**Who it is for**
- University labs, schools and small integrators who build indoor delivery and service robots and buy the base from our catalogue.
- They want a self-driving wheeled chassis with a flat, fixed deck, ready for their own upper module.

**What it must do**
- Carry 60 kg at 1 m/s, and run 8 hours at an average of 60 W.
- Turn on the spot inside a 700 mm circle.
- Climb a 5 degree ramp fully laden, and hold there with the power off.
- Cross door sills 10 mm high, forwards and backwards.
- Stop from full speed within 0.5 m on the level by an emergency button, without software.
- See obstacles over at least 240 degrees, whatever stands on the deck.

**What it must fit**
- Our upper modules: four 5.5 mm locating pins on 304 x 380 mm. Six M4 bolts stand in two rows 310 mm apart, 152 and 2 mm ahead of the pins' centre and 162 mm behind it.
- Modules draw battery voltage (24 V class) at 3 A, and may carry their own stop button.
- Our charging dock, entered backwards: two contacts, one above the other, 20 mm apart and centred 113 mm above the floor; 29.2 V, 4 A. Its infrared beacon is 180 mm high.

**Limits**
- Top no higher than 370 mm.
- No more than 40 kg, so that two people can lift it.
- Dry, dusty indoor floors.
- Battery and computer changed with hand tools; power isolated with the module in place.

**Money and making**
- 300 a year.
- Parts and labour under 2,400 euros.
- We are a sheet-metal shop. All special tooling together may cost 5,000 euros, and two people must assemble a unit in a day.

## Design

**What the floor asks of the wheels**

I budget 30 kg for the chassis, but adding up the pieces gives about 34, so I calculate with 94 kg laden. On 5 degrees the weight pulls back with 94 x 9.81 x sin 5° = 80 N. Rolling drag at 1.5% adds 14 N.

The turning circle settles where the driven wheels go. With a body 500 long and 330 wide, driven wheels at the rear castors' line would swing the front corners through more than 900 mm. At mid-length, 6 mm ahead of the body's middle, the circle is 605 mm. So two wheels at mid-length drive and steer by their difference in speed, and four castors hold the corners. The module's pins and bolts need most of that length and width anyway.

With 140 mm tyres the ramp takes 94 N x 0.07 m / 2 = 3.3 N m a wheel. Geared motors would have to fit, with gearbox and brake, into half of the 204 mm between the tyres. I buy hub motors instead: 3.5 N m rated, 10 N m peak, turning at 136 rpm for 1 m/s. Each has a spring-applied 4 N m brake. Together the brakes hold 2 x 4 / 0.07 = 114 N, against 80 N on the ramp.

**Grip, laden and empty**

Six wheels on a rigid frame lose the driven pair in any dip. Sprung drive wheels are the usual answer. To use 10 N m at a friction of 0.7, a tyre needs 10 / 0.07 / 0.7 = 204 N. Two springs set for that push up with 408 N, and the empty robot weighs only 334 N, so they would lift it.

I therefore put each drive wheel and the front castor on its side on one rocker. It pivots 58 mm ahead of the drive axle and 122 mm behind the castor's stem. With the load centred 20 mm behind the body's middle, the pivots carry (186 - 20) / 250 = 66% of the weight, and the tyres take 122 / 180 of that. That is about 45%, or 207 N a tyre laden, and it grows with the payload. Urethane buffers stop the rocker at 5 degrees down and 7 up. The tyre then stands about 10 mm below or 14 mm above the castors' plane, enough for the sill.

Both rockers turn on one ground shaft, 14.96 mm thick, held in a 6061 block under the base. Each side's 306 N acts about 86 mm beyond the block: 26 N m, or 80 MPa. Flanged sintered bushes need no service. Each carrier is milled from 6061 and grips the motor axle's flats with a cap from below. A 9.53 mm steel arm, dowelled on top, reaches over the base to the castor.

**A deck above the lidar**

A lidar on the deck would be blinded by the module. It sits in a 46 mm high slot across the nose instead, open 228 mm back along both sides. The wall behind it is a wedge with 45 degree flanks, which leaves 272 degrees open, just enough for a 270 degree lidar.

The slot means that the nose cannot carry the deck. A 4.76 mm base plate carries four folded uprights, and on them a welded frame of two cross beams and two rails, which take the module's pins and bolts. Each front beam end takes 150 N from its rail, loaded at the pins 84 mm outside the upright: 12.6 N m, or about 35 MPa across the screw holes of the 36 x 20 channel of 1.9 mm steel. The shell carries no payload.

The battery stands between the wheel housings. 25.6 V x 20 Ah is 512 Wh, or 8.5 hours at 60 W. Lead-acid at 35 Wh/kg would weigh 15 kg against 4.5 and bring the robot to 44 kg, so it is lithium iron phosphate. The two cross beams pass just ahead of the pack and just behind it, so that it can be lifted out between them. The deck's face comes out at 328 mm.

**Sheet first**

A mould for the shell would take more than the whole tooling allowance. The shell is laser-cut DC01 of 1.21 mm, bent, set by tabs, welded and powder coated. One blank makes nose, left side and rear wall, and the right side closes it. At 3 mm the 4.6 kg shell would gain 7 kg and break the mass limit. The one special form, the cup round the stop button, is spun over a simple cone.

Frame, belly, guards and mounts are laser-cut and folded too, with clinched nuts where the sheet is too thin to tap. The wheel housings and the computer's shelf are 5052 aluminium. Only the carriers, caps, pivot block, contact pieces and windows are milled, and the shaft, pins and spacers turned. Castors, motors, driver, computer, lidar, camera and battery are bought.

**Current, stop and air**

The motor leads leave through the hollow axles and curve through the belly to the servo driver, which hangs in a tunnel under the rear of the base. Power runs mostly up the right and signals up the left. A 20 A breaker and the module's socket sit behind the rear vent panel, so the power can be cut with the module in place.

The stop button has two contacts. One drops the motor relay, the other the driver's enable input, and either closes the brakes. Both loops also pass through the module's socket. A 40 mm fan draws air in through the wedge, and the air leaves by the rear vent.

**Putting it together and opening it again**

Block, shaft, carriers and motors are built on the bench and bolted under the base as one module. Arms, housings, driver, belly and castors follow, then sensors, boards and battery. The wired shell is lowered over them and screwed from below. The top frame and deck come next; the screws of frame and shell have play, so that the gap round the deck can be set. Computer, hatch and vent panel go in last.

The battery lifts out through a hatch with four screws, once the three cable ties on its strap are cut and the strap is unscrewed. The computer slides out through the vent opening once its screws are undone through the hatch.

**Check against the brief**

- 60 kg: met at the beam, 35 MPa against DC01's yield of at least 140, and at the shaft, 80 against well over 300; the whole deck is still to be proof-loaded.
- 1 m/s: met, the motors' rating gives 150 / 3.5 = 43 rad/s and 1 / 0.07 = 14 are needed. 8 hours: met at 60 W with a new pack, 8.5; missed once the pack has lost 6% of its capacity. The pack must grow to 25 Ah, which lasts until a quarter is lost. It can only grow upward, by about 150 / 4 = 38 mm, which leaves 33 of the 71 mm under the hatch; how its plug and lead fit there is to be worked out.
- Turning circle: met, 605 mm. Height: met, 332.5 mm over the pins.
- Mass: met, about 34 kg, though over my own budget.
- Ramp: not shown yet. 3.3 of 3.5 N m leaves 6%, and the 1.5% of drag is a guess, to be measured; above about 2%, as on carpet, the motors exceed their rating, and how long they bear the heat must be worked out. Holding: met, 114 N against 80.
- Sills: forwards I expect a square 10 mm sill to be crossed, to be tested. In reverse I expect a stall at a square 10 mm edge: missed. Larger rear castors need a new rear end; I ask the buyer whether the robot may turn round and cross forwards instead.
- Emergency stop: 114 N stops 94 kg in 0.41 m, plus the brakes' delay; to be tested. Down the ramp it takes about 1.4 m. A tilt sensor on the control board therefore holds it to 0.5 m/s downhill: 1.4 x 0.5² = 0.35 m, plus the delay, in which it gains speed; to be tested too. Over about the first metre of the ramp it is still slowing from 1 m/s, and a stop there takes longer. That stays open: the computer must slow it ahead of ramps marked on its map.
- View: met, 270 degrees.
- Module: met, with pins on 304 x 380 mm, bolt rows 310 mm apart, 3 A behind a 5 A fuse and both stop loops on its socket. Dock: met for the contacts, 20 mm apart about 113 mm, the 4 A, behind a 6.3 A fuse, and the beacon, with a window at 180 mm; whether the stop button's head clears it is to be checked.
- Service: met, but the module must come off before battery or computer is changed.
- Dust: to be tested; the air inlet has no filter. One must be added at the grille, and the fan's flow through it worked out.
- Assembly by two people in a day: to be tested.
- Cost and special tooling: not costed. Folded sheet, bought drives and almost no special tooling serve it.

Some weak spots remain. The body rests on pivots 64 mm ahead of its middle, so about 110 N on the front edge of the empty robot makes it nod 5 degrees onto its buffers. A payload centred well forward or high can do the same in a hard stop. The catalogue therefore puts its centre over the pins' centre, 20 mm behind the middle, or just behind that, and at most 300 mm above the deck, which is 558 above the pivots. The worst payload is about 20 kg, as the brakes and drag slow it at 122 / 54 = 2.3 m/s². With the body's 27 kg, centred about 120 mm above the pivots, it pushes forward with 20 x 2.3 x 0.558 + 27 x 2.3 x 0.12 = 33 N m. Their weight holds 20 x 9.81 x 0.084 + 110 x 0.186 = 37 N m; to be tested. The driver is set to brake no harder than the brakes do. A stop cup 35 mm deep would sink the button's head by 9 mm, for a finger, not a palm. The module should carry a palm button but may not, so the cup is 23 mm deep: the head stands 12 - 9 = 3 mm proud, behind the charging contacts' 4 mm. Whether a palm trips it and whether it clears our dock are to be checked. The brakes keep a switched-off robot from being pushed. Changing the lidar or camera means removing deck, top frame and shell.

**Still open**

The model that follows has no larger rear castors, no larger pack and no inlet filter.
- Before release: the larger pack, the inlet filter, the slowing ahead of ramps, the costing, the trials of the deck, ramp, sills, dust, assembly, payload's limits, stop button and downhill speed, the buyer's answers on sills and on the payload's limits.
- Can follow later: a brake release, and a quicker way to lidar and camera.

design.py (build123d, millimetres) builds the pieces and their assembly, and ends with product, the parts list, where each made piece names the folder of its shop programs. Its other words: bodies: what moves as one, the first standing still; joins: how the copies of a body hold; joints: a tree, each at 0 in the pose drawn; holds_by: the pair that keeps a setting, or hand, or load; flexible: thin and springy; stops: copies that meet at the end of a range; rolls: how it runs on the floor; order: each copy with the way it comes from, and how far; show: about six seconds of the product at work; along: threaded on before the wire is fixed; carries: the load of its use; yearly: how many are made in a year; spec: the ratings, loads, sizes and flows of such a product; drives: what moves each axis; tools: tool points with their payload; harnesses: wires and cables with their ends, holds and runs, cut to length. Part 1 of 3:

FILE: design.py
"""Wheeled robot chassis: two braked hub motors on rockers, four castors, a lidar in the front slot, and a deck for 60 kg."""
import math

from build123d import *

# The front is toward -y and the robot's left toward +x.

# Stock sheet
T_SKIN = 1.21
T_PART = 1.9
T_GUARD = 2.28
T_DECK = 3.04
T_BASE = 4.76
T_ROCKER = 9.53
CLEAR = {3: 3.4, 4: 4.5, 5: 5.5, 6: 6.6, 8: 9}  # ISO 273 medium clearance holes
FLOAT = {4: 6.5, 6: 8.5}  # under flanged screws: shell and top frame each shift 1.25 any way, and are tightened with the deck gap set
PITCH = {3: 0.5, 4: 0.7, 5: 0.8, 6: 1, 8: 1.25, 12: 1.75}
CLINCH_HOLE = {3: 4.2, 4: 5.4, 5: 6.4, 6: 8.7}  # self-clinching nuts, wherever the sheet is thinner than the thread is wide
CLINCH_COLLAR = {3: (6.3, 1.5), 4: (7.9, 2), 5: (8.7, 2), 6: (11, 4)}
LEAD_IN = 0.5
DOWEL, DOWEL_DEPTH, DOWEL_SLIP = (4, 12), 8, 4.1  # ISO 2338

# Shell
LENGTH, WIDTH, HEIGHT = 500, 330, 328
X_IN, Y_IN = WIDTH / 2 - T_SKIN, LENGTH / 2 - T_SKIN
Z_SKIRT, Z_SLOT, Z_BROW = 96, 190, 236
SLOT_END = -22
NOSE_R, REAR_R = 16, 6
NOSE_SEAM, REAR_SEAM = -210, 236  # where the right side is welded in
BROW_BEND = 0.8
WEDGE_HALF = 36
WEDGE_Y = SLOT_END - (WIDTH / 2 - WEDGE_HALF)  # its flanks run back at 45 degrees
WEDGE_LAND = 3  # floor and ceiling reach this far behind the wall's face, for the weld
GRILLE_D, GRILLE_PITCH, GRILLE_ROWS, GRILLE_CORNER = 1.5, 3, 6, 8
LIDAR_Y, LIDAR_HOLE = -193, 56
FRONT_WINDOW, FRONT_WINDOW_Z = (75, 28), 122
REAR_WINDOW, REAR_WINDOW_Z = (58, 38), 180
WINDOW_T, WINDOW_LAP, WINDOW_PLAY, WINDOW_R = 3, 5, 0.7, 2
VENT, VENT_Z, VENT_SCREWS, PANEL_GAP = (175, 77), 275, (166, 68), 0.5
VENT_D, VENT_PITCH, VENT_COUNT, VENT_DROP = 2.6, (4.75, 4.6), (34, 5), 20.5
LEDGE, LEDGE_OPENING = (198, 97), (161, 64)
STOP_AT, STOP_MOUTH, STOP_HOLE = (72, 165), 53, 16.4  # panel holes close by 0.2 under the powder coat
CUP_DEPTH, CUP_FLOOR, CUP_FLANGE, CUP_BEND = 23, 36, 72, 2.5  # the button's head stands proud of the wall, but behind the charging strips
JACK_AT, JACK_HOLE = (-68, 171), 8.4
BUTTON_AT, BUTTON_HOLE = (-101, 171), 19.4
SONAR_PITCH, SONAR_Z, SONAR_HOLE = 27, 78, 16.4
LUG, LUG_HOLE, LUG_Y, LUG_X = (24, 14, 18), 17, (-125, 105, 227), 95  # spot welded while screwed to a jig plate
TAB_W, TAB_PLAY, FLOOR_TABS_Y, FLOOR_TABS_X, WEDGE_TABS = 12, 0.2, (-190, -60), 200, 48  # tabs set the shell's plates for welding

# Deck
Z_DECK = HEIGHT - T_DECK
DECK_GAP = 1  # for the welded shell and two coats
HATCH, HATCH_Y, HATCH_SCREWS = (256, 346), 51, (240, 332)
MAST_GRID, MAST_Y = (192, 120), 135  # four M5 in the hatch, for a mast or screen of 5 kg at most
NOTCH = (30, 14)
PAYLOAD_X, PAYLOAD_Y = 155, (-132, 18, 182)  # the payload sits on the four pins and is bolted through the deck into the rails with six M4
PIN_GRID, PIN_Y = (304, 380), 20
PIN_D, PIN_H, PIN_CHAMFER = 5.5, 4.5, 0.3
PIN_THREAD, PIN_SHANK, PIN_SOCKET = 3, 8, (2.5, 2, 2.8)  # the pins screw the deck to the rails; key, depth and drilled depth
SINK = (4.8, 9)  # hole and countersink for ISO 10642 M4

# Charging contacts
STRIP, STRIP_PITCH, STRIP_Z, STRIP_PLAY = (79.8, 10.8, 12), 20, 113, 0.2
STRIP_SCREWS, STRIP_HOLE_DEPTH = 50, 9
SLEEVE_D, SLEEVE_BORE, SLEEVE_HOLE = 6, 4.2, 6.1  # brass sleeves carry the current and the screws' load past the plastic
BOSS, BOSS_PLAY = (83, 14, 3.7), 0.8
BLOCK, BLOCK_R, BLOCK_POCKET, BLOCK_STUDS, STUD_RELIEF = (106, 40, 10), 3, 6.5, 95, (5, 1.5)

# Base and frame
Z_BASE = 94
Z_FLOOR = Z_BASE + T_BASE
BASE, BASE_R = (325, 484), 11
BASE_NOTCH = (110, 206)  # width and front edge of the cable way at the rear
UPRIGHT_W, UPRIGHT_D, UPRIGHT_BACK, UPRIGHT_TAB, UPRIGHT_SCREWS, UPRIGHT_RELIEF = 44, 24, 14, 35, 17, 6
UPRIGHT_FRONT, UPRIGHT_REAR = (46, -101), (138, 140)
RAIL, BEAM = (50, 488, 22), (325, 36, 20)
STAY_H, STAY_Y = 16, 241  # under the deck's narrow rear strip
SERVICE_H, SERVICE_Y, Z_SERVICE = 42, 218, 296  # breaker and user's socket, behind the vent panel
RAIL_X, RAIL_HOLES = (PAYLOAD_X + HATCH_SCREWS[0] / 2) / 2, PAYLOAD_X - HATCH_SCREWS[0] / 2
Z_BEAM = Z_DECK - RAIL[2]
UPRIGHT_H = Z_BEAM - T_PART - Z_FLOOR

# Drive wheels
WHEEL_D, TYRE_W, TYRE_CROWN, RIM_D, DISH, TRACK, AXLE_Y = 140, 45, 2.5, 116, 15, 249, -6
Z_AXLE = WHEEL_D / 2  # all six wheels stand on the floor
AXLE_D, AXLE_FLATS, AXLE_BORE, AXLE_END, SEAL_GRIP = 15, 13, 8, -63, 1
HUB_TEETH, HUB_MAGNETS, HUB_STACK, HUB_BOLTS, HUB_BEARINGS = 27, 30, 20, 54.5, (3, -27.5)
STACK_FACE, COIL_END, COVER_FACE, COVER_SCREW = 1.5, 2, -21, (3, 10)
HALL_SLOTS = 3  # from sensor to sensor, which sets them 120 electrical degrees apart
BRAKE_R, BRAKE_END, BRAKE_CAP = (21, 37), 24, (39.5, 26)  # spring-applied, on the hub's outer face behind the guard

PIVOT_Y = AXLE_Y - 58
DROOP, BUMP = 5, 7  # degrees: the tyre goes 10 below and 14 above the castors' plane
CARRIER_X, CARRIER_W, CARRIER_R, CARRIER_COVE, Z_CARRIER, Z_ROCKER = 79, 28, 3, 10, 64, 114
CARRIER_NOSE, CARRIER_TAIL, CARRIER_SEAT, CARRIER_BOSS = 16, (25, 22), (-76, -18), (30, 20)
X_CARRIER_IN, X_CARRIER_OUT = CARRIER_X - CARRIER_W / 2, CARRIER_X + CARRIER_W / 2
X_BOSS = X_CARRIER_IN - CARRIER_BOSS[1]
CHANNEL_W, CHANNEL_DEPTH = AXLE_D + 0.1, Z_AXLE + AXLE_FLATS / 2 - Z_CARRIER
CAP, CAP_SCREWS, CAP_SINK, CAP_HOLE_DEPTH = (CARRIER_W, 46, 12), (14, 29), (9.5, 5.5), 16
Z_CAP = Z_AXLE - AXLE_FLATS / 2 - CAP[2]
BUSH_BORE, BUSH_D, BUSH_L, BUSH_FLANGE, BUSH_T, BUSH_PRESS = 15, 21, 15, 27, 3, 0.04  # ISO 2795 flanged bush, s7 in an H7 seat
SHIM, SHIM_PLAY = (21, BUSH_BORE, 0.5), 0.05  # DIN 988, chosen for 0.1 to 0.4 of end play
CIRCLIP_T, CIRCLIP_GROOVE = 1, (14.3, 1.1)  # DIN 471 15 x 1
X_SHIMS = (X_BOSS - BUSH_T - SHIM_PLAY - SHIM[2], X_CARRIER_OUT + BUSH_T + SHIM_PLAY)
X_GROOVE = X_SHIMS[1] + SHIM[2]
SHAFT_D, SHAFT_L = 14.96, 199
PIVOT_BLOCK, PIVOT_SCREWS, PIVOT_DOWELS, SET_SCREW = (2 * (X_SHIMS[0] - SHIM_PLAY), 38, 38), (64, 26), 40, (6, 10)
ROCKER_OUTLINE = [(70, 46), (88, 46), (98, -62), (100, -88), (155, -193), (126, -208), (72, -104), (72, -82), (65, -68)]
ROCKER_SCREW_Y, ROCKER_DOWEL_Y, ROCKER_HOLE_DEPTH = (-67, -35), (-55, -24), 20
BUFFER, BUFFER_STEM, BUMP_X = (16, 6), 5, 104
CASTOR_SPACER = (30, 12.5, Z_ROCKER - Z_BASE)
WELL_X, WELL_Y, CASTOR_WELL = (62, 95, 154), (-84, 24, 67), (50, 34, 20)  # openings in the base for the rockers
HOUSING_X, HOUSING_Y, Z_HOUSING, HOUSING_GATE = (60, 157), (-86, 70), 153, (103.5, 130)
HOUSING_FOOT, HOUSING_FOOT_X, HOUSING_SCREWS = (36, 16), 131, (22, 175)

# Underbody
GUARD_L, GUARD_X, GUARD_RETURN, Z_GUARD = 171, 163, 91.5, 33
GUARD_SCREW_X, DOOR_SCREW_X, BELLY_SCREW_Z = 98, 80, (45, 78)
BELLY_L, BELLY_FLOOR, BELLY_WALL, Z_BELLY, Z_BELLY_RIM = GUARD_L - 2 * T_GUARD, 190, 210, Z_GUARD, 88
BELLY_TAB_X, BELLY_TAB, BELLY_TAB_HOLE, BELLY_OPENING = 82, (16, 19), 11, (120, 34)
DOOR_W, DOOR_SKIRT = 181, 3
HANDLE, HANDLE_Z, HANDLE_SCREWS = (72, 36, 9), 53, 62
TUNNEL_W, Z_TUNNEL = 112, 61
TUNNEL_FLANGE, TUNNEL_SCREWS, TUNNEL_SCREW_Y = 145, (130, 120), 160

# Castors
CASTOR_GRID, CASTOR_TRAIL, CASTOR_D, CASTOR_W = (266, 372), 23, 65, 28
HOOD_D, FORK_W, FORK_Y, FORK_Z, CASTOR_PIN = 54, 38, (18, 43), (21, 80), (9, 56)
STEM_D, STEM_L = 12, 30  # screwed in from below
WELD_NUT, WELD_NUT_PILOT, WELD_NUT_HOLE = (19, 10), (14.8, 1.4), 15.1  # DIN 929 M12

# Electrics
BATTERY, BATTERY_Y = (116, 200, 150), 19
PACK_SOCKET, PACK_DATA = (-30, 45), (76, 60)  # XT60 sunk in its lid, and the BMS's socket in its left side
PAD, PAD_R, PAD_X, PAD_Y = (28, 36, 5), 3, 41, (-22, 92)
STRAP_PAD, PAD_SQUEEZE = (44, 40, 8), 2.4  # foam, squeezed by 30%
Z_BATTERY = Z_FLOOR + PAD[2]
Z_STRAP = Z_BATTERY + BATTERY[2] + STRAP_PAD[2] - PAD_SQUEEZE + T_PART
STRAP_W, STRAP_SPAN, STRAP_FEET, STRAP_SCREWS = 50, 128, 176, (156, 26)
CRADLE, CRADLE_SCREWS = (50, BATTERY[1] + 2, 24), 110
BREAKER, BREAKER_X, BREAKER_TABS, SNAP_PLAY = (34, 14.6, 30), -5, (22, 10), 0.4
USER_SOCKET, USER_PLUG, USER_X = (29, 14, 20), (23.6, 11.1, 7), -52
LIDAR_BODY, LIDAR_HEAD, LIDAR_SCREWS, Z_LIDAR = (50, 50, 36), (42, 44), 40, 152
STAND_W, STAND_FEET, STAND_SCREWS = 66, 102, (86, 30)
CAMERA, CAMERA_Y, CAMERA_SCREWS = (72, 22, 25), -223, 32
CAMERA_BRACKET, CAMERA_FOOT_HOLE = (48, 22, 34), 14
DRIVER, DRIVER_Y, DRIVER_SCREWS = (96, 100, 26), 138, (86, 76)
COMPUTER, COMPUTER_AT = (108, 92, 36), (-15, 178)  # it passes through the vent opening
COMPUTER_FLANGE, COMPUTER_SCREWS, COMPUTER_SCREW_Y, ARM_W = (134, 2), (122, 38), 4, 24
Z_SHELF, SHELF_BAR, SHELF_SCREW_Z = 230, (300, 44), (194, 214)
Y_SHELF = UPRIGHT_REAR[1] - UPRIGHT_BACK
POWER_BOARD, POWER_BOARD_AT = (128, 76), (-49, 162)
CONTROL_BOARD, CONTROL_BOARD_AT = (80, 60), (72, 166)
BOARD_T, BOARD_R, BOARD_HOLE, BOARD_INSET, STANDOFF_H = 1.6, 2, 3.2, 4.5, 10
POWER_POST = (-9, POWER_BOARD[1] / 2 - BOARD_INSET)  # a fifth support, between the rear sockets
Z_BOARD = Z_FLOOR + STANDOFF_H
FAN, FAN_T, FAN_SCREWS, FAN_STUD = 40, 10, 32, (3, 18)
Z_FAN = (Z_SLOT + Z_BROW) / 2
DOCK_STUDS = 60
AERIAL, AERIAL_STUD, AERIALS = (36, 12), (10, 10), ((-50, -140), (-104, 112))  # under the base, outside the steel shell
DRIVER_PHASE, DRIVER_SENSE, DRIVER_BRAKE, DRIVER_SUPPLY, DRIVER_CAN = (14, 74), (14, 85), (30, 78), (-32, 78), (28, 78)  # sockets, as x and height
PORT_Z, PORT_USB, PORT_SERIAL, PORT_LAN, PORT_SUPPLY, PORT_RADIO = 16, (-32, -10), 12, 32, -4, (12, 34)  # sockets along the computer's sides
STOP_BACK, BUTTON_BACK, JACK_BACK, SONAR_BACK, DOCK_BACK = 34, 37, 17.5, 16, 13.5  # depths behind the panel
STOP_TABS, BUTTON_TABS, JACK_TABS = (8.8, 13), 9.5, 5
RADIO_STUB, TIE_H = 7, 4

UP = (Align.CENTER, Align.CENTER, Align.MIN)
DOWN = (Align.CENTER, Align.CENTER, Align.MAX)
SIDES = (1, -1)


def grid(size, centre=(0, 0)):
    """The corners of a rectangle."""
    return [(centre[0] + i * size[0] / 2, centre[1] + j * size[1] / 2) for j in (-1, 1) for i in SIDES]


def mirrored(points):
    """A line that is symmetric about x = 0, from its half on the +x side."""
    return [(-x, y) for x, y in reversed(points)] + list(points)


def folded(points, t, r=None):
    """The section of a bent sheet: one face follows the points, the metal lies to their left, and bends have the inner radius r."""
    r = r or t
    near = [Vector(*p) for p in points]
    ways = [(b - a).normalized() for a, b in zip(near, near[1:])]
    lefts = [Vector(-w.Y, w.X) for w in (ways[0], *ways, ways[-1])]
    far = [p + (a + b) * (t / (1 + a.dot(b))) for p, a, b in zip(near, lefts, lefts[1:])]
    with BuildSketch(mode=Mode.PRIVATE) as section:
        Polygon(*near, *reversed(far), align=None)
        for a, b, p, q in zip(ways, ways[1:], near[1:], far[1:]):
            outer, inner = (p, q) if a.cross(b).Z > 0 else (q, p)
            fillet(section.vertices().sort_by_distance(outer)[0], r + t)
            fillet(section.vertices().sort_by_distance(inner)[0], r)
    return section.sketch


def wedge_room():
    """What the slot's floor and ceiling leave open behind the wedge wall."""
    nose, tip = WEDGE_HALF - WEDGE_LAND * math.tan(math.radians(22.5)), X_IN - 3
    front = WEDGE_Y + WEDGE_LAND
    with BuildSketch(mode=Mode.PRIVATE) as room:
        Polygon(*mirrored([(nose, front), (tip, front + tip - nose), (WIDTH, front + tip - nose), (WIDTH, LENGTH)]), align=None)
    return room.sketch


def buffer_reach(angle):
    """How far from the pivot a buffer stands that meets the rocker's underside at this angle."""
    drop = (Z_ROCKER - Z_AXLE) / math.cos(math.radians(angle)) - (Z_FLOOR + BUFFER[1] - Z_AXLE)
    return drop / math.tan(math.radians(angle)) - BUFFER[0] / 2


# Hole patterns that two pieces share, in plan
CASTORS = grid(CASTOR_GRID)
UPRIGHTS = [(s * x, y) for x, y in (UPRIGHT_FRONT, UPRIGHT_REAR) for s in SIDES]
UPRIGHT_HOLES = [(x + s * UPRIGHT_SCREWS / 2, y) for x, y in UPRIGHTS for s in SIDES]
PIVOT_HOLES = grid(PIVOT_SCREWS, (0, PIVOT_Y))
PIVOT_PINS = [(s * PIVOT_DOWELS / 2, PIVOT_Y) for s in SIDES]
BUFFERS = [(s * x, y) for s in SIDES for x, y in ((BUMP_X, PIVOT_Y - buffer_reach(BUMP)), (CARRIER_X, PIVOT_Y + buffer_reach(DROOP)))]
HOUSING_HOLES = [p for s in SIDES for p in grid(HOUSING_SCREWS, (s * HOUSING_FOOT_X, sum(HOUSING_Y) / 2))]
STRAP_HOLES = grid(STRAP_SCREWS, (0, AXLE_Y))
BELLY_HOLES = grid((2 * BELLY_TAB_X, BELLY_L + 2 * BELLY_TAB_HOLE), (0, AXLE_Y))
TUNNEL_HOLES = grid(TUNNEL_SCREWS, (0, TUNNEL_SCREW_Y))
DRIVER_HOLES = grid(DRIVER_SCREWS, (0, DRIVER_Y))
LUGS = [(s * LUG_X, -Y_IN, -90) for s in SIDES] + [(s * X_IN, y, 90 - 90 * s) for s in SIDES for y in LUG_Y]
LUG_HOLES = [(x - LUG_HOLE * math.cos(math.radians(turn)), y - LUG_HOLE * math.sin(math.radians(turn))) for x, y, turn in LUGS]
STAND_HOLES = grid(STAND_SCREWS, (0, LIDAR_Y))
CAMERA_HOLES = [(s * CAMERA_SCREWS / 2, CAMERA_Y + CAMERA_FOOT_HOLE) for s in SIDES]
CRADLE_HOLES = [(0, BATTERY_Y + s * CRADLE_SCREWS / 2) for s in SIDES]
BOARD_HOLES = [p for size, at in ((POWER_BOARD, POWER_BOARD_AT), (CONTROL_BOARD, CONTROL_BOARD_AT)) for p in grid([v - 2 * BOARD_INSET for v in size], at)]
BOARD_HOLES += [(POWER_BOARD_AT[0] + POWER_POST[0], POWER_BOARD_AT[1] + POWER_POST[1])]
COMPUTER_HOLES = grid(COMPUTER_SCREWS, (COMPUTER_AT[0], COMPUTER_AT[1] + COMPUTER_SCREW_Y))
HATCH_HOLES = grid(HATCH_SCREWS, (0, HATCH_Y))
PAYLOAD_HOLES = [(s * PAYLOAD_X, y) for s in SIDES for y in PAYLOAD_Y]
PIN_HOLES = grid(PIN_GRID, (0, PIN_Y))


# ---------------------------------------------------------------- shell

def make_side_panel():
    front = -LENGTH / 2
    with BuildPart() as panel:
        with BuildSketch(Plane.YZ) as outline:
            Polygon((NOSE_SEAM, Z_SKIRT), (REAR_SEAM, Z_SKIRT), (REAR_SEAM, HEIGHT), (front, HEIGHT), (front, Z_BROW),
                    (SLOT_END, Z_BROW), (SLOT_END, Z_SLOT), (NOSE_SEAM, Z_SLOT), align=None)
            fillet(outline.vertices().sort_by_distance((front, Z_BROW))[0], BROW_BEND + T_SKIN)
            with Locations(*[(y, Z_SLOT) for y in FLOOR_TABS_Y]):
                Rectangle(TAB_W + TAB_PLAY, 2 * T_SKIN, mode=Mode.SUBTRACT)
            with Locations((front, HEIGHT)):
                Rectangle(2 * T_SKIN, 2 * TAB_W, mode=Mode.SUBTRACT)
        extrude(amount=T_SKIN / 2, both=True)
    return panel.part


def make_shell_wrap():
    """Nose, left side and rear wall in one blank."""
    x, y = WIDTH / 2, LENGTH / 2
    nose = folded([(-x, NOSE_SEAM), (-x, -y), (x, -y), (x, NOSE_SEAM)], T_SKIN, NOSE_R - T_SKIN)
    rear = folded([(x, REAR_SEAM), (x, y), (-x, y), (-x, REAR_SEAM)], T_SKIN, REAR_R - T_SKIN)
    side = make_side_panel()
    with BuildPart() as wrap:
        with Locations((x - T_SKIN / 2, 0)):
            add(side)
        extrude(Pos(0, 0, Z_SKIRT) * nose, Z_SLOT - Z_SKIRT)
        extrude(Pos(0, 0, Z_SKIRT) * rear, HEIGHT - Z_SKIRT)
        with BuildSketch(Plane.XZ.offset(Y_IN)):
            with Locations((0, FRONT_WINDOW_Z)):
                Rectangle(*FRONT_WINDOW)
            with Locations((0, Z_SLOT)), GridLocations(FLOOR_TABS_X, 0, 2, 1):
                Rectangle(TAB_W + TAB_PLAY, 2 * T_SKIN)
        extrude(amount=T_SKIN, mode=Mode.SUBTRACT)
        with BuildSketch(Plane.XZ.offset(-y)), Locations((0, (Z_SKIRT + Z_TUNNEL) / 2)):  # the tongue that closes the tunnel
            Rectangle(TUNNEL_W, Z_SKIRT - Z_TUNNEL)
        extrude(amount=T_SKIN)
        with BuildSketch(Plane.XZ.offset(-y)):
            with Locations((0, VENT_Z)):
                Rectangle(VENT[0] + 2 * PANEL_GAP, VENT[1] + 2 * PANEL_GAP)
            with Locations((0, REAR_WINDOW_Z)):
                Rectangle(*REAR_WINDOW)
            for at, d in ((STOP_AT, STOP_MOUTH), (JACK_AT, JACK_HOLE), (BUTTON_AT, BUTTON_HOLE)):
                with Locations(at):
                    Circle(d / 2)
            with Locations((0, STRIP_Z)), GridLocations(0, STRIP_PITCH, 1, 2):
                SlotOverall(BOSS[0] + BOSS_PLAY, BOSS[1] + BOSS_PLAY)
            with Locations((0, SONAR_Z)), GridLocations(SONAR_PITCH, 0, 2, 1):
                Circle(SONAR_HOLE / 2)
        extrude(amount=T_SKIN, mode=Mode.SUBTRACT)
    return wrap.part


def make_brow():
    """The brow's face and the slot's ceiling, in one fold."""
    section = folded([(-LENGTH / 2, HEIGHT - Z_BROW), (-LENGTH / 2, 0), (0, 0)], T_SKIN, BROW_BEND)
    room = wedge_room()
    with BuildPart() as brow:
        extrude(Plane.YZ * section, X_IN, both=True)
        extrude(room, T_SKIN, mode=Mode.SUBTRACT)
        with Locations((0, (T_SKIN - LENGTH) / 2, HEIGHT - Z_BROW)):
            Box(WIDTH, T_SKIN, TAB_W, align=DOWN)
        with Locations((0, WEDGE_Y + T_SKIN / 2)), GridLocations(WEDGE_TABS, 0, 2, 1):
            Box(TAB_W + TAB_PLAY, T_SKIN + TAB_PLAY, T_SKIN, align=UP, mode=Mode.SUBTRACT)
    return brow.part


def make_slot_floor():
    room = wedge_room()
    with BuildPart() as floor:
        with BuildSketch():
            RectangleRounded(2 * X_IN, 2 * Y_IN, NOSE_R - T_SKIN)
            add(room, mode=Mode.SUBTRACT)
            with Locations(*[(s * X_IN, y) for s in SIDES for y in FLOOR_TABS_Y]):
                Rectangle(2 * T_SKIN, TAB_W)
            with Locations((0, -Y_IN)), GridLocations(FLOOR_TABS_X, 0, 2, 1):
                Rectangle(TAB_W, 2 * T_SKIN)
            with Locations((0, LIDAR_Y)):
                Circle(LIDAR_HOLE / 2, mode=Mode.SUBTRACT)
        extrude(amount=T_SKIN)
    return floor.part


def make_wedge_wall():
    end = (WIDTH - T_SKIN) / 2
    section = folded(mirrored([(WEDGE_HALF, 0), (end, end - WEDGE_HALF)]), T_SKIN)
    rows = range(-GRILLE_ROWS, GRILLE_ROWS + 1)
    with BuildPart() as wall:
        extrude(section, (Z_BROW - Z_SLOT) / 2, both=True)
        with Locations((0, T_SKIN / 2, (Z_BROW - Z_SLOT) / 2)), GridLocations(WEDGE_TABS, 0, 2, 1):
            Box(TAB_W, T_SKIN, T_SKIN, align=UP)
        with BuildSketch(Plane.XZ):
            with Locations(*[(i * GRILLE_PITCH, j * GRILLE_PITCH) for i in rows for j in rows if abs(i) + abs(j) <= GRILLE_CORNER]):
                Circle(GRILLE_D / 2)
            with GridLocations(FAN_SCREWS, FAN_SCREWS, 2, 2):
                Circle(FAN_STUD[0] / 2)
        extrude(amount=-T_SKIN, mode=Mode.SUBTRACT)
    return wall.part


def cup_section():
    """Half the section of the stop cup, from its floor at z = 0 to its flange."""
    return folded([(CUP_FLANGE / 2, CUP_DEPTH), (STOP_MOUTH / 2, CUP_DEPTH), (CUP_FLOOR / 2, 0), (STOP_HOLE / 2, 0)], T_SKIN, CUP_BEND)


def make_stop_cup():
    section = cup_section()
    with BuildPart() as cup:
        revolve(Plane.XZ * section, Axis.Z)
    return cup.part


def make_shell_lug():
    section = folded([(-LUG[0], 0), (0, 0), (0, LUG[2])], T_PART)
    with BuildPart() as lug:
        extrude(Plane.XZ * section, LUG[1] / 2, both=True)
        with Locations((-LUG_HOLE, 0)):
            Hole(CLINCH_HOLE[4] / 2)
    return lug.part


def make_vent_ledge():
    with BuildPart() as ledge:
        with BuildSketch():
            RectangleRounded(*LEDGE, 3)
            with BuildSketch(mode=Mode.SUBTRACT):
                Rectangle(*LEDGE_OPENING)
                with GridLocations(*VENT_SCREWS, 2, 2):
                    Circle(5, mode=Mode.SUBTRACT)
        extrude(amount=T_PART)
        with GridLocations(*VENT_SCREWS, 2, 2):
            Hole(CLINCH_HOLE[3] / 2)
    return ledge.part


def make_vent_panel():
    with BuildPart() as panel:
        with BuildSketch():
            RectangleRounded(*VENT, 1)
            with Locations((0, -VENT_DROP)), GridLocations(*VENT_PITCH, *VENT_COUNT):
                Circle(VENT_D / 2, mode=Mode.SUBTRACT)
            with GridLocations(*VENT_SCREWS, 2, 2):
                Circle(CLEAR[3] / 2, mode=Mode.SUBTRACT)
        extrude(amount=T_SKIN)
    return panel.part


def window(size):
    """A pane that stands flush in its opening, with a rim that is bonded behind the wall."""
    with BuildPart() as pane:
        with BuildSketch():
            RectangleRounded(size[0] + 2 * WINDOW_LAP, size[1] + 2 * WINDOW_LAP, WINDOW_R)
        extrude(amount=T_SKIN - WINDOW_T)
        Box(size[0] - WINDOW_PLAY, size[1] - WINDOW_PLAY, T_SKIN, align=UP)
    return pane.part


def make_front_window():
    return window(FRONT_WINDOW)


def make_rear_window():
    return window(REAR_WINDOW)


def make_contact_block():
    with BuildPart() as block:
        with BuildSketch():
            RectangleRounded(*BLOCK[:2], BLOCK_R)
        extrude(amount=-BLOCK[2])
        with BuildSketch(), GridLocations(0, STRIP_PITCH, 1, 2):
            SlotOverall(*BOSS[:2])
        extrude(amount=BOSS[2])
        with BuildSketch(Plane.XY.offset(-BLOCK_POCKET)), GridLocations(0, STRIP_PITCH, 1, 2):
            SlotOverall(STRIP[0] + STRIP_PLAY, STRIP[1] + STRIP_PLAY)
        extrude(amount=BLOCK_POCKET + BOSS[2], mode=Mode.SUBTRACT)
        with GridLocations(STRIP_SCREWS, STRIP_PITCH, 2, 2):
            Hole(SLEEVE_HOLE / 2)
        with GridLocations(BLOCK_STUDS, 0, 2, 1):
            CounterBoreHole(CLEAR[3] / 2, STUD_RELIEF[0] / 2, STUD_RELIEF[1])
    return block.part


def make_charging_strip():
    with BuildPart() as strip:
        with BuildSketch():
            SlotOverall(*STRIP[:2])
        extrude(amount=STRIP[2])
        chamfer(strip.edges().filter_by(Plane.XY), LEAD_IN)
        with GridLocations(STRIP_SCREWS, 0, 2, 1):
            Cylinder(4 / 2, STRIP_HOLE_DEPTH, align=UP, mode=Mode.SUBTRACT)  # M4
    return strip.part


# ---------------------------------------------------------------- deck and frame

def make_deck():
    with BuildPart() as deck:
        with BuildSketch() as outline:
            Rectangle(2 * (X_IN - DECK_GAP), 2 * (Y_IN - DECK_GAP))
            fillet(outline.vertices().group_by(Axis.Y)[-1], REAR_R - T_SKIN)
            fillet(outline.vertices().group_by(Axis.Y)[0], 1)
            with Locations((0, HATCH_Y)):
                Rectangle(HATCH[0] + 2 * PANEL_GAP, HATCH[1] + 2 * PANEL_GAP, mode=Mode.SUBTRACT)
            with Locations((0, HATCH_Y + HATCH[1] / 2)):
                RectangleRounded(NOTCH[0], 2 * NOTCH[1], 2, mode=Mode.SUBTRACT)
        extrude(amount=-T_DECK)
        with Locations(*PAYLOAD_HOLES):
            Hole(CLEAR[4] / 2)
        with Locations(*PIN_HOLES):
            Hole(CLEAR[PIN_THREAD] / 2)
    return deck.part


def make_hatch():
    with BuildPart() as hatch:
        with BuildSketch():
            RectangleRounded(*HATCH, 1.5)
        extrude(amount=-T_DECK)
        with GridLocations(*HATCH_SCREWS, 2, 2):
            CounterSinkHole(SINK[0] / 2, SINK[1] / 2, counter_sink_angle=90)
        with Locations(*grid(MAST_GRID, (0, MAST_Y - HATCH_Y))):
            Hole(CLINCH_HOLE[5] / 2)
    return hatch.part


def make_deck_pin():
    key, depth, drilled = PIN_SOCKET
    with BuildPart() as pin:
        Cylinder(PIN_D / 2, PIN_H, align=UP)
        Cylinder(PIN_THREAD / 2, PIN_SHANK, align=DOWN)
        rims = pin.edges().filter_by(GeomType.CIRCLE).group_by(Axis.Z)
        chamfer(rims[0] + rims[-1], PIN_CHAMFER)
        with Locations((0, 0, PIN_H)):
            Hole(key / 2 + 0.05, drilled)
        with BuildSketch(Plane.XY.offset(PIN_H)):
            RegularPolygon(key / 2, 6, major_radius=False)
        extrude(amount=-depth, mode=Mode.SUBTRACT)
    return pin.part


def make_base_plate():
    (inner, step, outer), (front, tail, rear) = WELL_X, WELL_Y
    with BuildPart() as base:
        with BuildSketch():
            RectangleRounded(*BASE, BASE_R)
            with Locations((0, BASE[1] / 2)):
                RectangleRounded(BASE_NOTCH[0], BASE[1] - 2 * BASE_NOTCH[1], 5, mode=Mode.SUBTRACT)
        extrude(amount=T_BASE)
        with BuildSketch() as wells:
            with Locations(CASTORS[0]):  # wider in front, where the fork rises most
                Circle(CASTOR_WELL[0])
                Rectangle(2 * CASTOR_WELL[0], CASTOR_WELL[0], align=(Align.CENTER, Align.MIN), mode=Mode.SUBTRACT)
                with Locations((-CASTOR_WELL[1], CASTOR_WELL[1])):
                    RectangleRounded(WIDTH / 2, 2 * CASTOR_WELL[1], 20, align=(Align.MIN, Align.MAX))
                with Locations((-CASTOR_WELL[2], 0)):  # open at the corner
                    Rectangle(WIDTH / 2, LENGTH / 2, align=(Align.MIN, Align.MAX))
            Polygon((inner, front), (outer, front), (outer, rear), (step, rear), (step, tail), (inner, tail), align=None)
            fillet(wells.vertices().filter_by_position(Axis.Y, front - 1, rear + 1), 3)
            mirror(about=Plane.YZ)
        extrude(amount=T_BASE, mode=Mode.SUBTRACT)
        for d, places in ((WELD_NUT_HOLE, CASTORS[2:]), (CLINCH_HOLE[5], PIVOT_HOLES), (DOWEL_SLIP, PIVOT_PINS), (CLEAR[6], UPRIGHT_HOLES),
                          (FLOAT[4], LUG_HOLES), (BUFFER_STEM, BUFFERS), (AERIAL_STUD[0] + 0.5, AERIALS)):
            with Locations(*places):
                Hole(d / 2)
        for thread, places in ((3, BOARD_HOLES), (4, BELLY_HOLES + TUNNEL_HOLES + DRIVER_HOLES + STAND_HOLES + CAMERA_HOLES + CRADLE_HOLES + HOUSING_HOLES)):
            with Locations(*places):
                Hole(thread / 2)
    return base.part


def make_upright():
    """A channel with a tab at each end; the origin lies between the lower screws."""
    back, lip = -UPRIGHT_BACK, UPRIGHT_D - UPRIGHT_BACK
    channel = folded(mirrored([(UPRIGHT_W / 2, back), (UPRIGHT_W / 2, lip)]), T_PART)
    tabs = folded([(lip, UPRIGHT_H), (back, UPRIGHT_H), (back, 0), (lip, 0)], T_PART)
    with BuildPart() as upright:
        extrude(channel, UPRIGHT_H)  # the flanges stand on the base and carry the beam
        with Locations((0, back, 0), (0, back, UPRIGHT_H)):
            Box(UPRIGHT_W, 2 * UPRIGHT_RELIEF, 2 * UPRIGHT_RELIEF, mode=Mode.SUBTRACT)
        extrude(Plane.YZ * tabs, UPRIGHT_TAB / 2, both=True)
        with GridLocations(UPRIGHT_SCREWS, 0, 2, 1):
            Hole(CLINCH_HOLE[6] / 2)
        with Locations(*[Location((0, back, z - Z_FLOOR), (90, 0, 0)) for z in SHELF_SCREW_Z]):
            Hole(CLINCH_HOLE[4] / 2)
    return upright.part


def make_top_rail():
    section = folded(mirrored([(RAIL[0] / 2, 0), (RAIL[0] / 2, -RAIL[2])])[::-1], T_PART)
    with BuildPart() as rail:
        extrude(Plane.XZ * section, RAIL[1] / 2, both=True)
        with GridLocations(RAIL_HOLES, 0, 2, 1):  # two rows, so that one rail serves either side
            with Locations(*[(0, y) for y in PAYLOAD_Y], *[(0, HATCH_Y + s * HATCH_SCREWS[1] / 2) for s in SIDES]):
                Hole(CLINCH_HOLE[4] / 2)
        with Locations(*grid((PIN_GRID[0] - 2 * RAIL_X, PIN_GRID[1]), (0, PIN_Y))):
            Hole(CLINCH_HOLE[PIN_THREAD] / 2)
        with BuildSketch(), Locations((0, UPRIGHT_REAR[1])):  # the way to the rear uprights' screws
            SlotOverall(UPRIGHT_SCREWS + 17, 16)
        extrude(amount=-T_PART, mode=Mode.SUBTRACT)
    return rail.part


def make_rear_stay():
    with BuildPart() as stay:
        Box(2 * RAIL_X - RAIL[0], STAY_H, T_BASE, align=UP)
    return stay.part


def make_service_panel():
    """The origin lies at the height of its two openings."""
    with BuildPart() as panel:
        with BuildSketch(Plane.XZ):
            with Locations((0, Z_DECK - Z_SERVICE)):
                Rectangle(2 * RAIL_X - RAIL[0], SERVICE_H, align=(Align.CENTER, Align.MAX))
            for x, size in ((BREAKER_X, BREAKER), (USER_X, USER_SOCKET)):
                with Locations((x, 0)):
                    Rectangle(size[0] + SNAP_PLAY, size[1] + SNAP_PLAY, mode=Mode.SUBTRACT)
        extrude(amount=T_PART)
    return panel.part


def make_cross_beam():
    section = folded(mirrored([(BEAM[1] / 2, 0), (BEAM[1] / 2, -BEAM[2])])[::-1], T_PART)
    with BuildPart() as beam:
        extrude(Plane.YZ * section, BEAM[0] / 2, both=True)
        with Locations(*[(x, 0) for x, _ in UPRIGHT_HOLES]):  # both patterns, so that one beam serves front and rear
            Hole(FLOAT[6] / 2)
    return beam.part


# ---------------------------------------------------------------- suspension

def make_pivot_block():
    """Holds the rockers' shaft under the base; the origin lies in the middle of its top."""
    with BuildPart() as block:
        Box(*PIVOT_BLOCK, align=DOWN)
        with Locations(Plane.YZ), Locations((0, Z_AXLE - Z_BASE)):
            Hole(BUSH_BORE / 2)  # H7
        chamfer(block.edges().filter_by(Plane.YZ), LEAD_IN)
        with GridLocations(*PIVOT_SCREWS, 2, 2):
            Hole(CLEAR[5] / 2)
        with GridLocations(PIVOT_DOWELS, 0, 2, 1):
            Hole(DOWEL[0] / 2, DOWEL_DEPTH + 1)  # H7
        with Locations(Plane.XZ.offset(PIVOT_BLOCK[1] / 2)), Locations((0, Z_AXLE - Z_BASE)):
            Hole(SET_SCREW[0] / 2, PIVOT_BLOCK[1] / 2)  # M6
    return block.part


def make_pivot_shaft():
    with BuildPart() as shaft:
        Cylinder(SHAFT_D / 2, SHAFT_L)
        chamfer(shaft.edges().filter_by(GeomType.CIRCLE), LEAD_IN)
        with BuildSketch(Plane.XZ), Locations((CIRCLIP_GROOVE[0] / 2, 0)), GridLocations(0, 2 * X_GROOVE + CIRCLIP_GROOVE[1], 1, 2):
            Rectangle(1, CIRCLIP_GROOVE[1], align=(Align.MIN, Align.CENTER))
        revolve(axis=Axis.Z, mode=Mode.SUBTRACT)
    return shaft.part


def carrier_outline():
    """The axle carrier from the side, in y and z."""
    nose, low, tail = PIVOT_Y - CARRIER_NOSE, Z_AXLE - CARRIER_NOSE, AXLE_Y + CARRIER_TAIL[0]
    cove = (PIVOT_Y + CARRIER_NOSE + Z_CARRIER - low, Z_CARRIER)
    corners = [(tail, Z_CARRIER), (tail, Z_AXLE + CARRIER_TAIL[1]), (CARRIER_SEAT[1], Z_ROCKER), (CARRIER_SEAT[0], Z_ROCKER),
               (nose, Z_AXLE + CARRIER_NOSE), (nose, low), (PIVOT_Y + CARRIER_NOSE, low)]
    with BuildSketch(mode=Mode.PRIVATE) as outline:
        Polygon(cove, *corners, align=None)
        for corner in (cove, *corners):
            fillet(outline.vertices().sort_by_distance(corner)[0], CARRIER_COVE if corner == cove else CARRIER_R)
    return outline.sketch


def make_left_axle_carrier():
    outline = carrier_outline()
    with BuildPart() as carrier:
        extrude(Plane.YZ.offset(X_CARRIER_IN) * outline, CARRIER_W)
        with BuildSketch(Plane.YZ.offset(X_BOSS)), Locations((PIVOT_Y, Z_AXLE)):  # spreads the bushes
            Circle(CARRIER_BOSS[0] / 2)
        extrude(amount=CARRIER_BOSS[1])
        with Locations(Plane.YZ), Locations((PIVOT_Y, Z_AXLE)):
            Hole(BUSH_D / 2)  # H7
        ends = carrier.faces().sort_by(Axis.X)
        chamfer(ends[0].edges() + ends[-1].edges(), LEAD_IN)
        with BuildSketch(Plane.YZ), Locations((AXLE_Y, Z_CARRIER)):  # the axle's flats stand 0.5 proud of this channel, so that the cap squeezes them
            Polygon(*mirrored([(CHANNEL_W / 2 + LEAD_IN, 0), (CHANNEL_W / 2, LEAD_IN), (CHANNEL_W / 2, CHANNEL_DEPTH)]), align=None)
        extrude(amount=X_CARRIER_OUT, mode=Mode.SUBTRACT)
        with Locations((CARRIER_X, AXLE_Y, Z_CARRIER)), GridLocations(*CAP_SCREWS, 2, 2):
            Cylinder(5 / 2, CAP_HOLE_DEPTH, align=UP, mode=Mode.SUBTRACT)  # M5
        with Locations(*[(CARRIER_X, y, Z_ROCKER) for y in ROCKER_SCREW_Y]):
            Hole(8 / 2, ROCKER_HOLE_DEPTH)  # M8
        with Locations(*[(CARRIER_X, y, Z_ROCKER) for y in ROCKER_DOWEL_Y]):
            Hole(DOWEL[0] / 2, DOWEL_DEPTH + 1)  # H7
    return carrier.part


def other_hand(part):
    with BuildPart() as twin:
        add(part)
        mirror(about=Plane.YZ, mode=Mode.REPLACE)
    return twin.part


def make_right_axle_carrier():
    return other_hand(make_left_axle_carrier())


def make_rocker_arm():
    """Reaches from the carrier over the base to the front castor; its tail meets the droop buffer. The right one lies the other way up."""
    with BuildPart() as arm:
        with BuildSketch() as outline:
            Polygon(*reversed(ROCKER_OUTLINE), align=None)
            for corner in ROCKER_OUTLINE:
                fillet(outline.vertices().sort_by_distance(corner)[0], CASTOR_SPACER[0] / 2 if corner[1] < CASTORS[0][1] else 6)
        extrude(amount=T_ROCKER / 2, both=True)
        for d, places in ((CLEAR[8], ROCKER_SCREW_Y), (DOWEL_SLIP, ROCKER_DOWEL_Y)):
            with Locations(*[(CARRIER_X, y) for y in places]):
                Hole(d / 2)
        with Locations(CASTORS[0]):
            Hole(STEM_D / 2)  # M12
    return arm.part


def make_axle_cap():
    """Its four screws, at 2 N m, press the axle's flats with 8 kN."""
    with BuildPart() as cap:
        with BuildSketch():
            RectangleRounded(*CAP[:2], CARRIER_R)
        extrude(amount=-CAP[2])
        chamfer(cap.edges().filter_by(Plane.XY), LEAD_IN)
        with GridLocations(*CAP_SCREWS, 2, 2):
            CounterBoreHole(CLEAR[5] / 2, CAP_SINK[0] / 2, CAP_SINK[1])
    return cap.part


def sleeve(outer, bore, length):
    with BuildPart() as tube:
        Cylinder(outer / 2, length, align=UP)
        Hole(bore / 2)
    return tube.part


def make_pivot_bush():
    with BuildPart() as bush:
        Cylinder(BUSH_FLANGE / 2, BUSH_T, align=UP)
        Cylinder((BUSH_D + BUSH_PRESS) / 2, BUSH_L - BUSH_T, align=DOWN)
        Hole(BUSH_BORE / 2)
        rims = bush.edges().filter_by(GeomType.CIRCLE).group_by(Axis.Z)
        chamfer(rims[0] + rims[-1], 0.4)
    return bush.part


def make_castor_spacer():
    with BuildPart() as spacer:
        Cylinder(CASTOR_SPACER[0] / 2, CASTOR_SPACER[2], align=UP)
        chamfer(spacer.edges().filter_by(GeomType.CIRCLE), LEAD_IN)
        Hole(CASTOR_SPACER[1] / 2)
    return spacer.part


def make_left_wheel_housing():
    """A folded hood that shuts tyre and carrier off from the electrics, and carries the battery's strap."""
    (inner, outer), (front, rear) = HOUSING_X, HOUSING_Y
    middle, rim, relief = ((inner + outer) / 2, (front + rear) / 2), Z_FLOOR + PANEL_GAP, 2.5 * T_PART
    sides = folded([(outer, rim), (outer, Z_HOUSING), (inner, Z_HOUSING), (inner, rim)], T_PART)
    ends = folded([(rear, rim), (rear, Z_HOUSING), (front, Z_HOUSING), (front, rim)], T_PART)
    feet = [folded([(rear + HOUSING_FOOT[1], T_PART), (rear, T_PART), (rear, relief)], T_PART), folded([(front, relief), (front, T_PART), (front - HOUSING_FOOT[1], T_PART)], T_PART)]
    with BuildPart() as housing:
        extrude(Plane.XZ.offset(-middle[1]) * sides, (rear - front) / 2 - relief, both=True)
        extrude(Plane.YZ.offset(middle[0]) * ends, (outer - inner) / 2 - relief, both=True)
        with BuildSketch(Plane.XY.offset(rim)), Locations(middle):  # below the bends the walls close the corners
            with GridLocations(outer - inner - T_PART, 0, 2, 1):
                Rectangle(T_PART, rear - front)
            with GridLocations(0, rear - front - T_PART, 1, 2):
                Rectangle(outer - inner - 2 * (T_PART + PANEL_GAP), T_PART)
        extrude(amount=Z_HOUSING - relief - rim)
        with Locations((HOUSING_FOOT_X, middle[1], Z_FLOOR)):
            Box(HOUSING_FOOT[0] + 2 * T_PART, LENGTH, 2 * relief, mode=Mode.SUBTRACT)
        for foot in feet:
            extrude(Pos(HOUSING_FOOT_X, 0, Z_FLOOR) * (Plane.YZ * foot), HOUSING_FOOT[0] / 2, both=True)
        with Locations((inner + T_PART, front, Z_FLOOR)):  # the rocker's way out
            Box(HOUSING_GATE[0] - inner - T_PART, T_PART, HOUSING_GATE[1] - Z_FLOOR, align=Align.MIN, mode=Mode.SUBTRACT)
        for d, places in ((CLINCH_HOLE[4], STRAP_HOLES), (CLEAR[4], HOUSING_HOLES)):
            with Locations(*[(x, y, Z_HOUSING) for x, y in places if x > 0]):
                Hole(d / 2)
    return housing.part


def make_right_wheel_housing():
    return other_hand(make_left_wheel_housing())


# ---------------------------------------------------------------- underbody

def make_belly_tray():
    half = BELLY_L / 2
    section = folded(mirrored([(half, Z_BELLY), (half, Z_BASE - T_PART), (half + BELLY_TAB[1], Z_BASE - T_PART)]), T_PART)
    tab_in, tab_out, wing = BELLY_TAB_X - BELLY_TAB[0] / 2, BELLY_TAB_X + BELLY_TAB[0] / 2, Z_BELLY + 3 * T_PART
    with BuildPart() as tray:
        extrude(Plane.YZ * section, BELLY_WALL / 2, both=True)
        with BuildSketch(Plane.XZ):
            Polygon(*mirrored([(BELLY_FLOOR / 2, Z_BELLY), (BELLY_FLOOR / 2, wing), (BELLY_WALL / 2, wing), (BELLY_WALL / 2, Z_BELLY_RIM),
                               (tab_out, Z_BELLY_RIM), (tab_out, Z_BASE), (tab_in, Z_BASE), (tab_in, Z_BELLY_RIM)]), align=None)
        extrude(amount=BELLY_L, both=True, mode=Mode.INTERSECT)
        with BuildSketch(Plane.XZ), Locations((0, sum(BELLY_SCREW_Z) / 2)):  # the way to the rockers' pivot
            RectangleRounded(*BELLY_OPENING, 5)
        extrude(amount=half, mode=Mode.SUBTRACT)
        with BuildSketch(Plane.XZ), Locations((0, Z_BASE)):  # way into the tunnel
            RectangleRounded(TUNNEL_W - 2 * T_PART, 2 * (Z_BASE - Z_TUNNEL - T_PART), 4)
        extrude(amount=-half, mode=Mode.SUBTRACT)
        with Locations(Plane.XZ), Locations(*[(s * GUARD_SCREW_X, z) for s in SIDES for z in BELLY_SCREW_Z]):
            Hole(CLINCH_HOLE[4] / 2)
        with BuildSketch(Plane.XZ), Locations(*[(s * DOOR_SCREW_X, z) for s in SIDES for z in BELLY_SCREW_Z]):
            Circle(CLINCH_HOLE[4] / 2)
        extrude(amount=half, mode=Mode.SUBTRACT)
        with Locations(*[(x, y - AXLE_Y) for x, y in BELLY_HOLES]):
            Hole(CLEAR[4] / 2)
    return tray.part


def make_belly_door():
    with BuildPart() as door:
        with BuildSketch(), Locations((0, Z_BELLY - DOOR_SKIRT - HANDLE_Z)):
            RectangleRounded(DOOR_W, Z_BELLY_RIM - Z_BELLY + DOOR_SKIRT, 1.5, align=(Align.CENTER, Align.MIN))
            Rectangle(HANDLE[0], 2 * DOOR_SKIRT + 2, mode=Mode.SUBTRACT)  # finger room under the handle
        extrude(amount=T_GUARD)
        with Locations(*[(s * DOOR_SCREW_X, z - HANDLE_Z) for s in SIDES for z in BELLY_SCREW_Z], *[(s * HANDLE_SCREWS / 2, 0) for s in SIDES]):
            Hole(CLEAR[4] / 2)
    return door.part


def make_wheel_guard():
    half, back = GUARD_L / 2, GUARD_RETURN - GUARD_X
    section = folded([(back, -half), (0, -half), (0, half), (back, half)], T_GUARD, 1.2)
    with BuildPart() as guard:
        extrude(section, Z_BASE - PANEL_GAP - Z_GUARD)
        with Locations(Plane.XZ), Locations(*[(GUARD_SCREW_X - GUARD_X, z - Z_GUARD) for z in BELLY_SCREW_Z]):
            Hole(CLEAR[4] / 2)
    return guard.part


def make_tunnel():
    section = folded(mirrored([(TUNNEL_W / 2, Z_TUNNEL - Z_BASE), (TUNNEL_W / 2, -T_PART), (TUNNEL_FLANGE / 2, -T_PART)]), T_PART)
    front, rear = AXLE_Y + BELLY_L / 2 + PANEL_GAP, Y_IN - PANEL_GAP
    with BuildPart() as tunnel:
        extrude(Plane.XZ.offset(TUNNEL_SCREW_Y - rear) * section, rear - front)
        with GridLocations(*TUNNEL_SCREWS, 2, 2):
            Hole(CLEAR[4] / 2)
    return tunnel.part


# ---------------------------------------------------------------- mounts and boards

def hat(span, height, feet):
    """The section of a bridge that stands on z = 0."""
    return folded(mirrored([(span / 2, height), (span / 2, T_PART), (feet / 2, T_PART)])[::-1], T_PART)


def make_lidar_stand():
    section = hat(STAND_W, Z_LIDAR - Z_FLOOR, STAND_FEET)
    with BuildPart() as stand:
        extrude(Plane.XZ * section, LIDAR_BODY[1] / 2 + 1, both=True)
        with GridLocations(*STAND_SCREWS, 2, 2):
            Hole(CLEAR[4] / 2)
        with GridLocations(LIDAR_SCREWS, LIDAR_SCREWS, 2, 2):
            Hole(CLEAR[3] / 2)
    return stand.part


def make_camera_bracket():
    section = folded([(0, CAMERA_BRACKET[2]), (0, 0), (CAMERA_BRACKET[1], 0)], T_PART)
    with BuildPart() as bracket:
        extrude(Plane.YZ * section, CAMERA_BRACKET[0] / 2, both=True)
        with BuildSketch(), Locations((0, CAMERA_FOOT_HOLE)), GridLocations(CAMERA_SCREWS, 0, 2, 1):
            SlotOverall(CLEAR[4] + 2, CLEAR[4], rotation=90)  # to aim the camera
        extrude(amount=T_PART, mode=Mode.SUBTRACT)
        with Locations(Plane.XZ), Locations((0, FRONT_WINDOW_Z - Z_FLOOR)), GridLocations(CAMERA_SCREWS, 0, 2, 1):
            Hole(CLEAR[3] / 2)
    return bracket.part


def make_battery_cradle():
    half = CRADLE[1] / 2 + T_PART
    section = folded(mirrored([(half, 0), (half, CRADLE[2])]), T_PART)
    with BuildPart() as cradle:
        extrude(Plane.YZ * section, CRADLE[0] / 2, both=True)
        with GridLocations(0, CRADLE_SCREWS, 1, 2):
            Hole(CLEAR[4] / 2)
    return cradle.part

def make_battery_strap():
    section = hat(STRAP_SPAN, Z_STRAP - Z_HOUSING, STRAP_FEET)
    with BuildPart() as strap:
        extrude(Plane.XZ * section, STRAP_W / 2, both=True)
        with GridLocations(*STRAP_SCREWS, 2, 2):
            Hole(CLEAR[4] / 2)
    return strap.part


def cushion(size):
    with BuildPart() as pad:
        with BuildSketch():
            RectangleRounded(*size[:2], PAD_R)
        extrude(amount=size[2])
    return pad.part


def make_battery_pad():
    return cushion(PAD)


def make_strap_pad():
    return cushion(STRAP_PAD)


def make_computer_shelf():
    """A bar across the rear uprights with two arms folded back from it, open above the boards. The origin lies in the arms' top, on the uprights' face."""
    section = folded([(COMPUTER_HOLES[-1][1] + 8 - Y_SHELF, 0), (-T_DECK, 0), (-T_DECK, -SHELF_BAR[1])], T_DECK, 4)
    with BuildPart() as shelf:
        with BuildSketch(Plane.XZ), Locations((0, -SHELF_BAR[1])):
            RectangleRounded(SHELF_BAR[0], SHELF_BAR[1] - 3 * T_DECK, 3, align=(Align.CENTER, Align.MIN))
        extrude(amount=T_DECK)
        for s in SIDES:
            extrude(Plane.YZ.offset(COMPUTER_AT[0] + s * COMPUTER_SCREWS[0] / 2) * section, ARM_W / 2, both=True)
        with Locations(*[(x, y - Y_SHELF) for x, y in COMPUTER_HOLES]):
            Hole(CLINCH_HOLE[4] / 2)
        with Locations(Plane.XZ), Locations(*[(s * UPRIGHT_REAR[0], z - Z_SHELF) for s in SIDES for z in SHELF_SCREW_Z]):
            Hole(CLEAR[4] / 2)
    return shelf.part


def board(size, *posts):
    with BuildPart() as laminate:
        with BuildSketch():
            RectangleRounded(*size, BOARD_R)
        extrude(amount=BOARD_T)
        with Locations(*grid([v - 2 * BOARD_INSET for v in size]), *posts):
            Hole(BOARD_HOLE / 2)
    return laminate.part


def make_power_board():
    return board(POWER_BOARD, POWER_POST)


def make_control_board():
    return board(CONTROL_BOARD)


# ---------------------------------------------------------------- bought: hub motor (axis z, +z outboard, z = 0 in the middle of the tyre)

def turned(*points):
    """A ring or disc from its half section (r, z)."""
    with BuildPart() as part:
        with BuildSketch(Plane.XZ):
            Polygon(*points, align=None)
        revolve(axis=Axis.Z)
    return part.part


def make_tyre():
    r, half = WHEEL_D / 2, TYRE_W / 2
    with BuildPart() as tyre:
        with BuildSketch(Plane.XZ):
            with BuildLine():
                Polyline((r - TYRE_CROWN, half), (RIM_D / 2, half), (RIM_D / 2, -half), (r - TYRE_CROWN, -half))
                ThreePointArc((r - TYRE_CROWN, -half), (r, 0), (r - TYRE_CROWN, half))
            make_face()
        revolve(axis=Axis.Z)
    return tyre.part


def make_hub_rim():
    r, lip, face = RIM_D / 2, TYRE_W / 2 - 1.5, TYRE_W / 2 - DISH
    with BuildPart() as rim:
        with BuildSketch(Plane.XZ):
            Polygon((r, -16), (r, lip), (r - 2, lip), (r - 3, lip - 1), (r - 3, face), (19, face), (19, 13), (14, 13), (14, 12),
                    (16, 12), (16, 3), (19, 3), (19, 4.5), (51, 4.5), (51, -16), align=None)
        revolve(axis=Axis.Z)
        with Locations((0, 0, -16)), PolarLocations(HUB_BOLTS, 6):
            Cylinder(3 / 2, 8, align=UP, mode=Mode.SUBTRACT)
    return rim.part


def make_hub_cover():
    """It is centred on the end of the back iron."""
    with BuildPart() as cover:
        with BuildSketch(Plane.XZ):
            Polygon((12, -30), (19, -30), (22, -26), (45, -26), (51, COVER_FACE), (RIM_D / 2, COVER_FACE), (RIM_D / 2, -16), (51, -16), (51, -19),
                    (49.5, -19), (45, -23.5), (19, -23.5), (19, -18.5), (16, -18.5), (16, -27.5), (12, -27.5), align=None)
        revolve(axis=Axis.Z)
        with PolarLocations(HUB_BOLTS, 6):
            Hole(CLEAR[3] / 2)
    return cover.part


def make_hub_rotor():
    """The back iron with its magnets."""
    with BuildPart() as rotor:
        with BuildSketch(Plane.XY.offset(STACK_FACE + 0.5)):
            Circle(51)
            Circle(48.5, mode=Mode.SUBTRACT)
            with PolarLocations(47.5, HUB_MAGNETS):
                Rectangle(3, 8.6)
        extrude(amount=-HUB_STACK - 1)
    return rotor.part


def make_hub_stator():
    with BuildPart() as stator:
        with BuildSketch(Plane.XY.offset(STACK_FACE)):
            Circle(31)
            with PolarLocations(37, HUB_TEETH):
                Rectangle(14, 3.6)
            with PolarLocations(44.4, HUB_TEETH):
                Rectangle(1.8, 8)
            Circle(26, mode=Mode.SUBTRACT)
        extrude(amount=-HUB_STACK)
        with BuildSketch(Plane.XY.offset(-2)):  # spider
            Circle(26)
            Circle(9.5, mode=Mode.SUBTRACT)
            with PolarLocations(18.5, 5):
                Circle(5, mode=Mode.SUBTRACT)
        extrude(amount=-7)
    return stator.part


def make_hub_winding():
    """Twenty turns on each tooth, in star, class F."""
    with BuildPart() as coil:
        with BuildSketch(Plane.YZ.offset(32)), Locations((0, STACK_FACE - HUB_STACK / 2)):
            RectangleRounded(7.2, HUB_STACK + 2 * COIL_END, 2.5)
            Rectangle(3.6, HUB_STACK, mode=Mode.SUBTRACT)
        extrude(amount=11)
    with BuildPart() as winding:
        with BuildSketch(Plane.XY.offset(STACK_FACE + 0.3)):  # the links from coil to coil
            Circle(33)
            Circle(30, mode=Mode.SUBTRACT)
        extrude(amount=1.5)
        with PolarLocations(0, HUB_TEETH):
            add(coil.part)
    return winding.part


def make_hub_sensor_board():
    """Three Hall sensors at the gaps between the teeth, and on a tongue the reader that faces the encoder ring's rim."""
    slot, face = 360 / HUB_TEETH, STACK_FACE - HUB_STACK - COIL_END
    with BuildPart() as pcb:
        with BuildSketch(Plane.XY.offset(face)):
            SlotArc(CenterArc((0, 0), 40, -40, 90, mode=Mode.PRIVATE), 11)
            with Locations((32, 0)):
                Rectangle(10.4, 12)
        extrude(amount=-1.2)
        with Locations((0, 0, face)), PolarLocations(44.4, 3, -2.5 * slot, 3 * HALL_SLOTS * slot):
            Box(1.4, 3, COIL_END - 0.2, align=UP)
        with Locations((29.3, 0, face - 1.2)):
            Box(5, 6, 1, align=DOWN)
    return pcb.part


def make_hub_axle():
    with BuildPart() as axle:
        with BuildSketch(Plane.XZ):
            r = AXLE_D / 2
            Polygon((AXLE_BORE / 2, AXLE_END), (r - LEAD_IN, AXLE_END), (r, AXLE_END + LEAD_IN), (r, -18.5), (9.5, -18.5), (9.5, 3), (r, 3), (r, BRAKE_END),
                    (2, BRAKE_END), (2, -10), (AXLE_BORE / 2, -10), align=None)
        revolve(axis=Axis.Z)
        with Locations((0, 0, CARRIER_X - TRACK / 2)), GridLocations(AXLE_FLATS + 4, 0, 2, 1):  # a shoulder at each end of the flats keeps it in the clamp
            Box(4, AXLE_D, CARRIER_W + 0.2, mode=Mode.SUBTRACT)
        with Locations((0, 0, -14)):  # the leads' way in
            Cylinder(3, 10, rotation=(0, 90, 0), align=UP, mode=Mode.SUBTRACT)
    return axle.part


def make_hub_brake_lining():
    (inner, outer), face = BRAKE_R, TYRE_W / 2 - DISH
    return turned((inner, face), (outer, face), (outer, face + 1.5), (inner, face + 1.5))


def make_hub_brake():
    (inner, outer), armature = BRAKE_R, TYRE_W / 2 - DISH + 1.7
    return turned((inner, armature), (outer, armature), (outer, BRAKE_END), (AXLE_D / 2, BRAKE_END), (AXLE_D / 2, 14), (inner, 14))


def make_hub_brake_cap():
    (r, top), face = BRAKE_CAP, TYRE_W / 2 - DISH
    return turned((r - 1.5, face), (r, face), (r, top - 1), (r - 1, top), (0, top), (0, top - 1.3), (r - 1.5, top - 1.3))


# ---------------------------------------------------------------- bought: castor (swivel axis z, floor at z = 0, wheel toward +y)

def make_castor_head():
    with BuildPart() as head:
        with Locations((0, 0, Z_BASE)):
            Cylinder(HOOD_D / 2 + 1, 2.5, align=DOWN)
            with PolarLocations(HOOD_D / 2 + 1, 4, 45):  # for a hook spanner
                Box(5, 6, 5, mode=Mode.SUBTRACT)
            Cylinder(22, 12, align=DOWN)
            Cylinder(STEM_D / 2, STEM_L, align=UP)
    return head.part
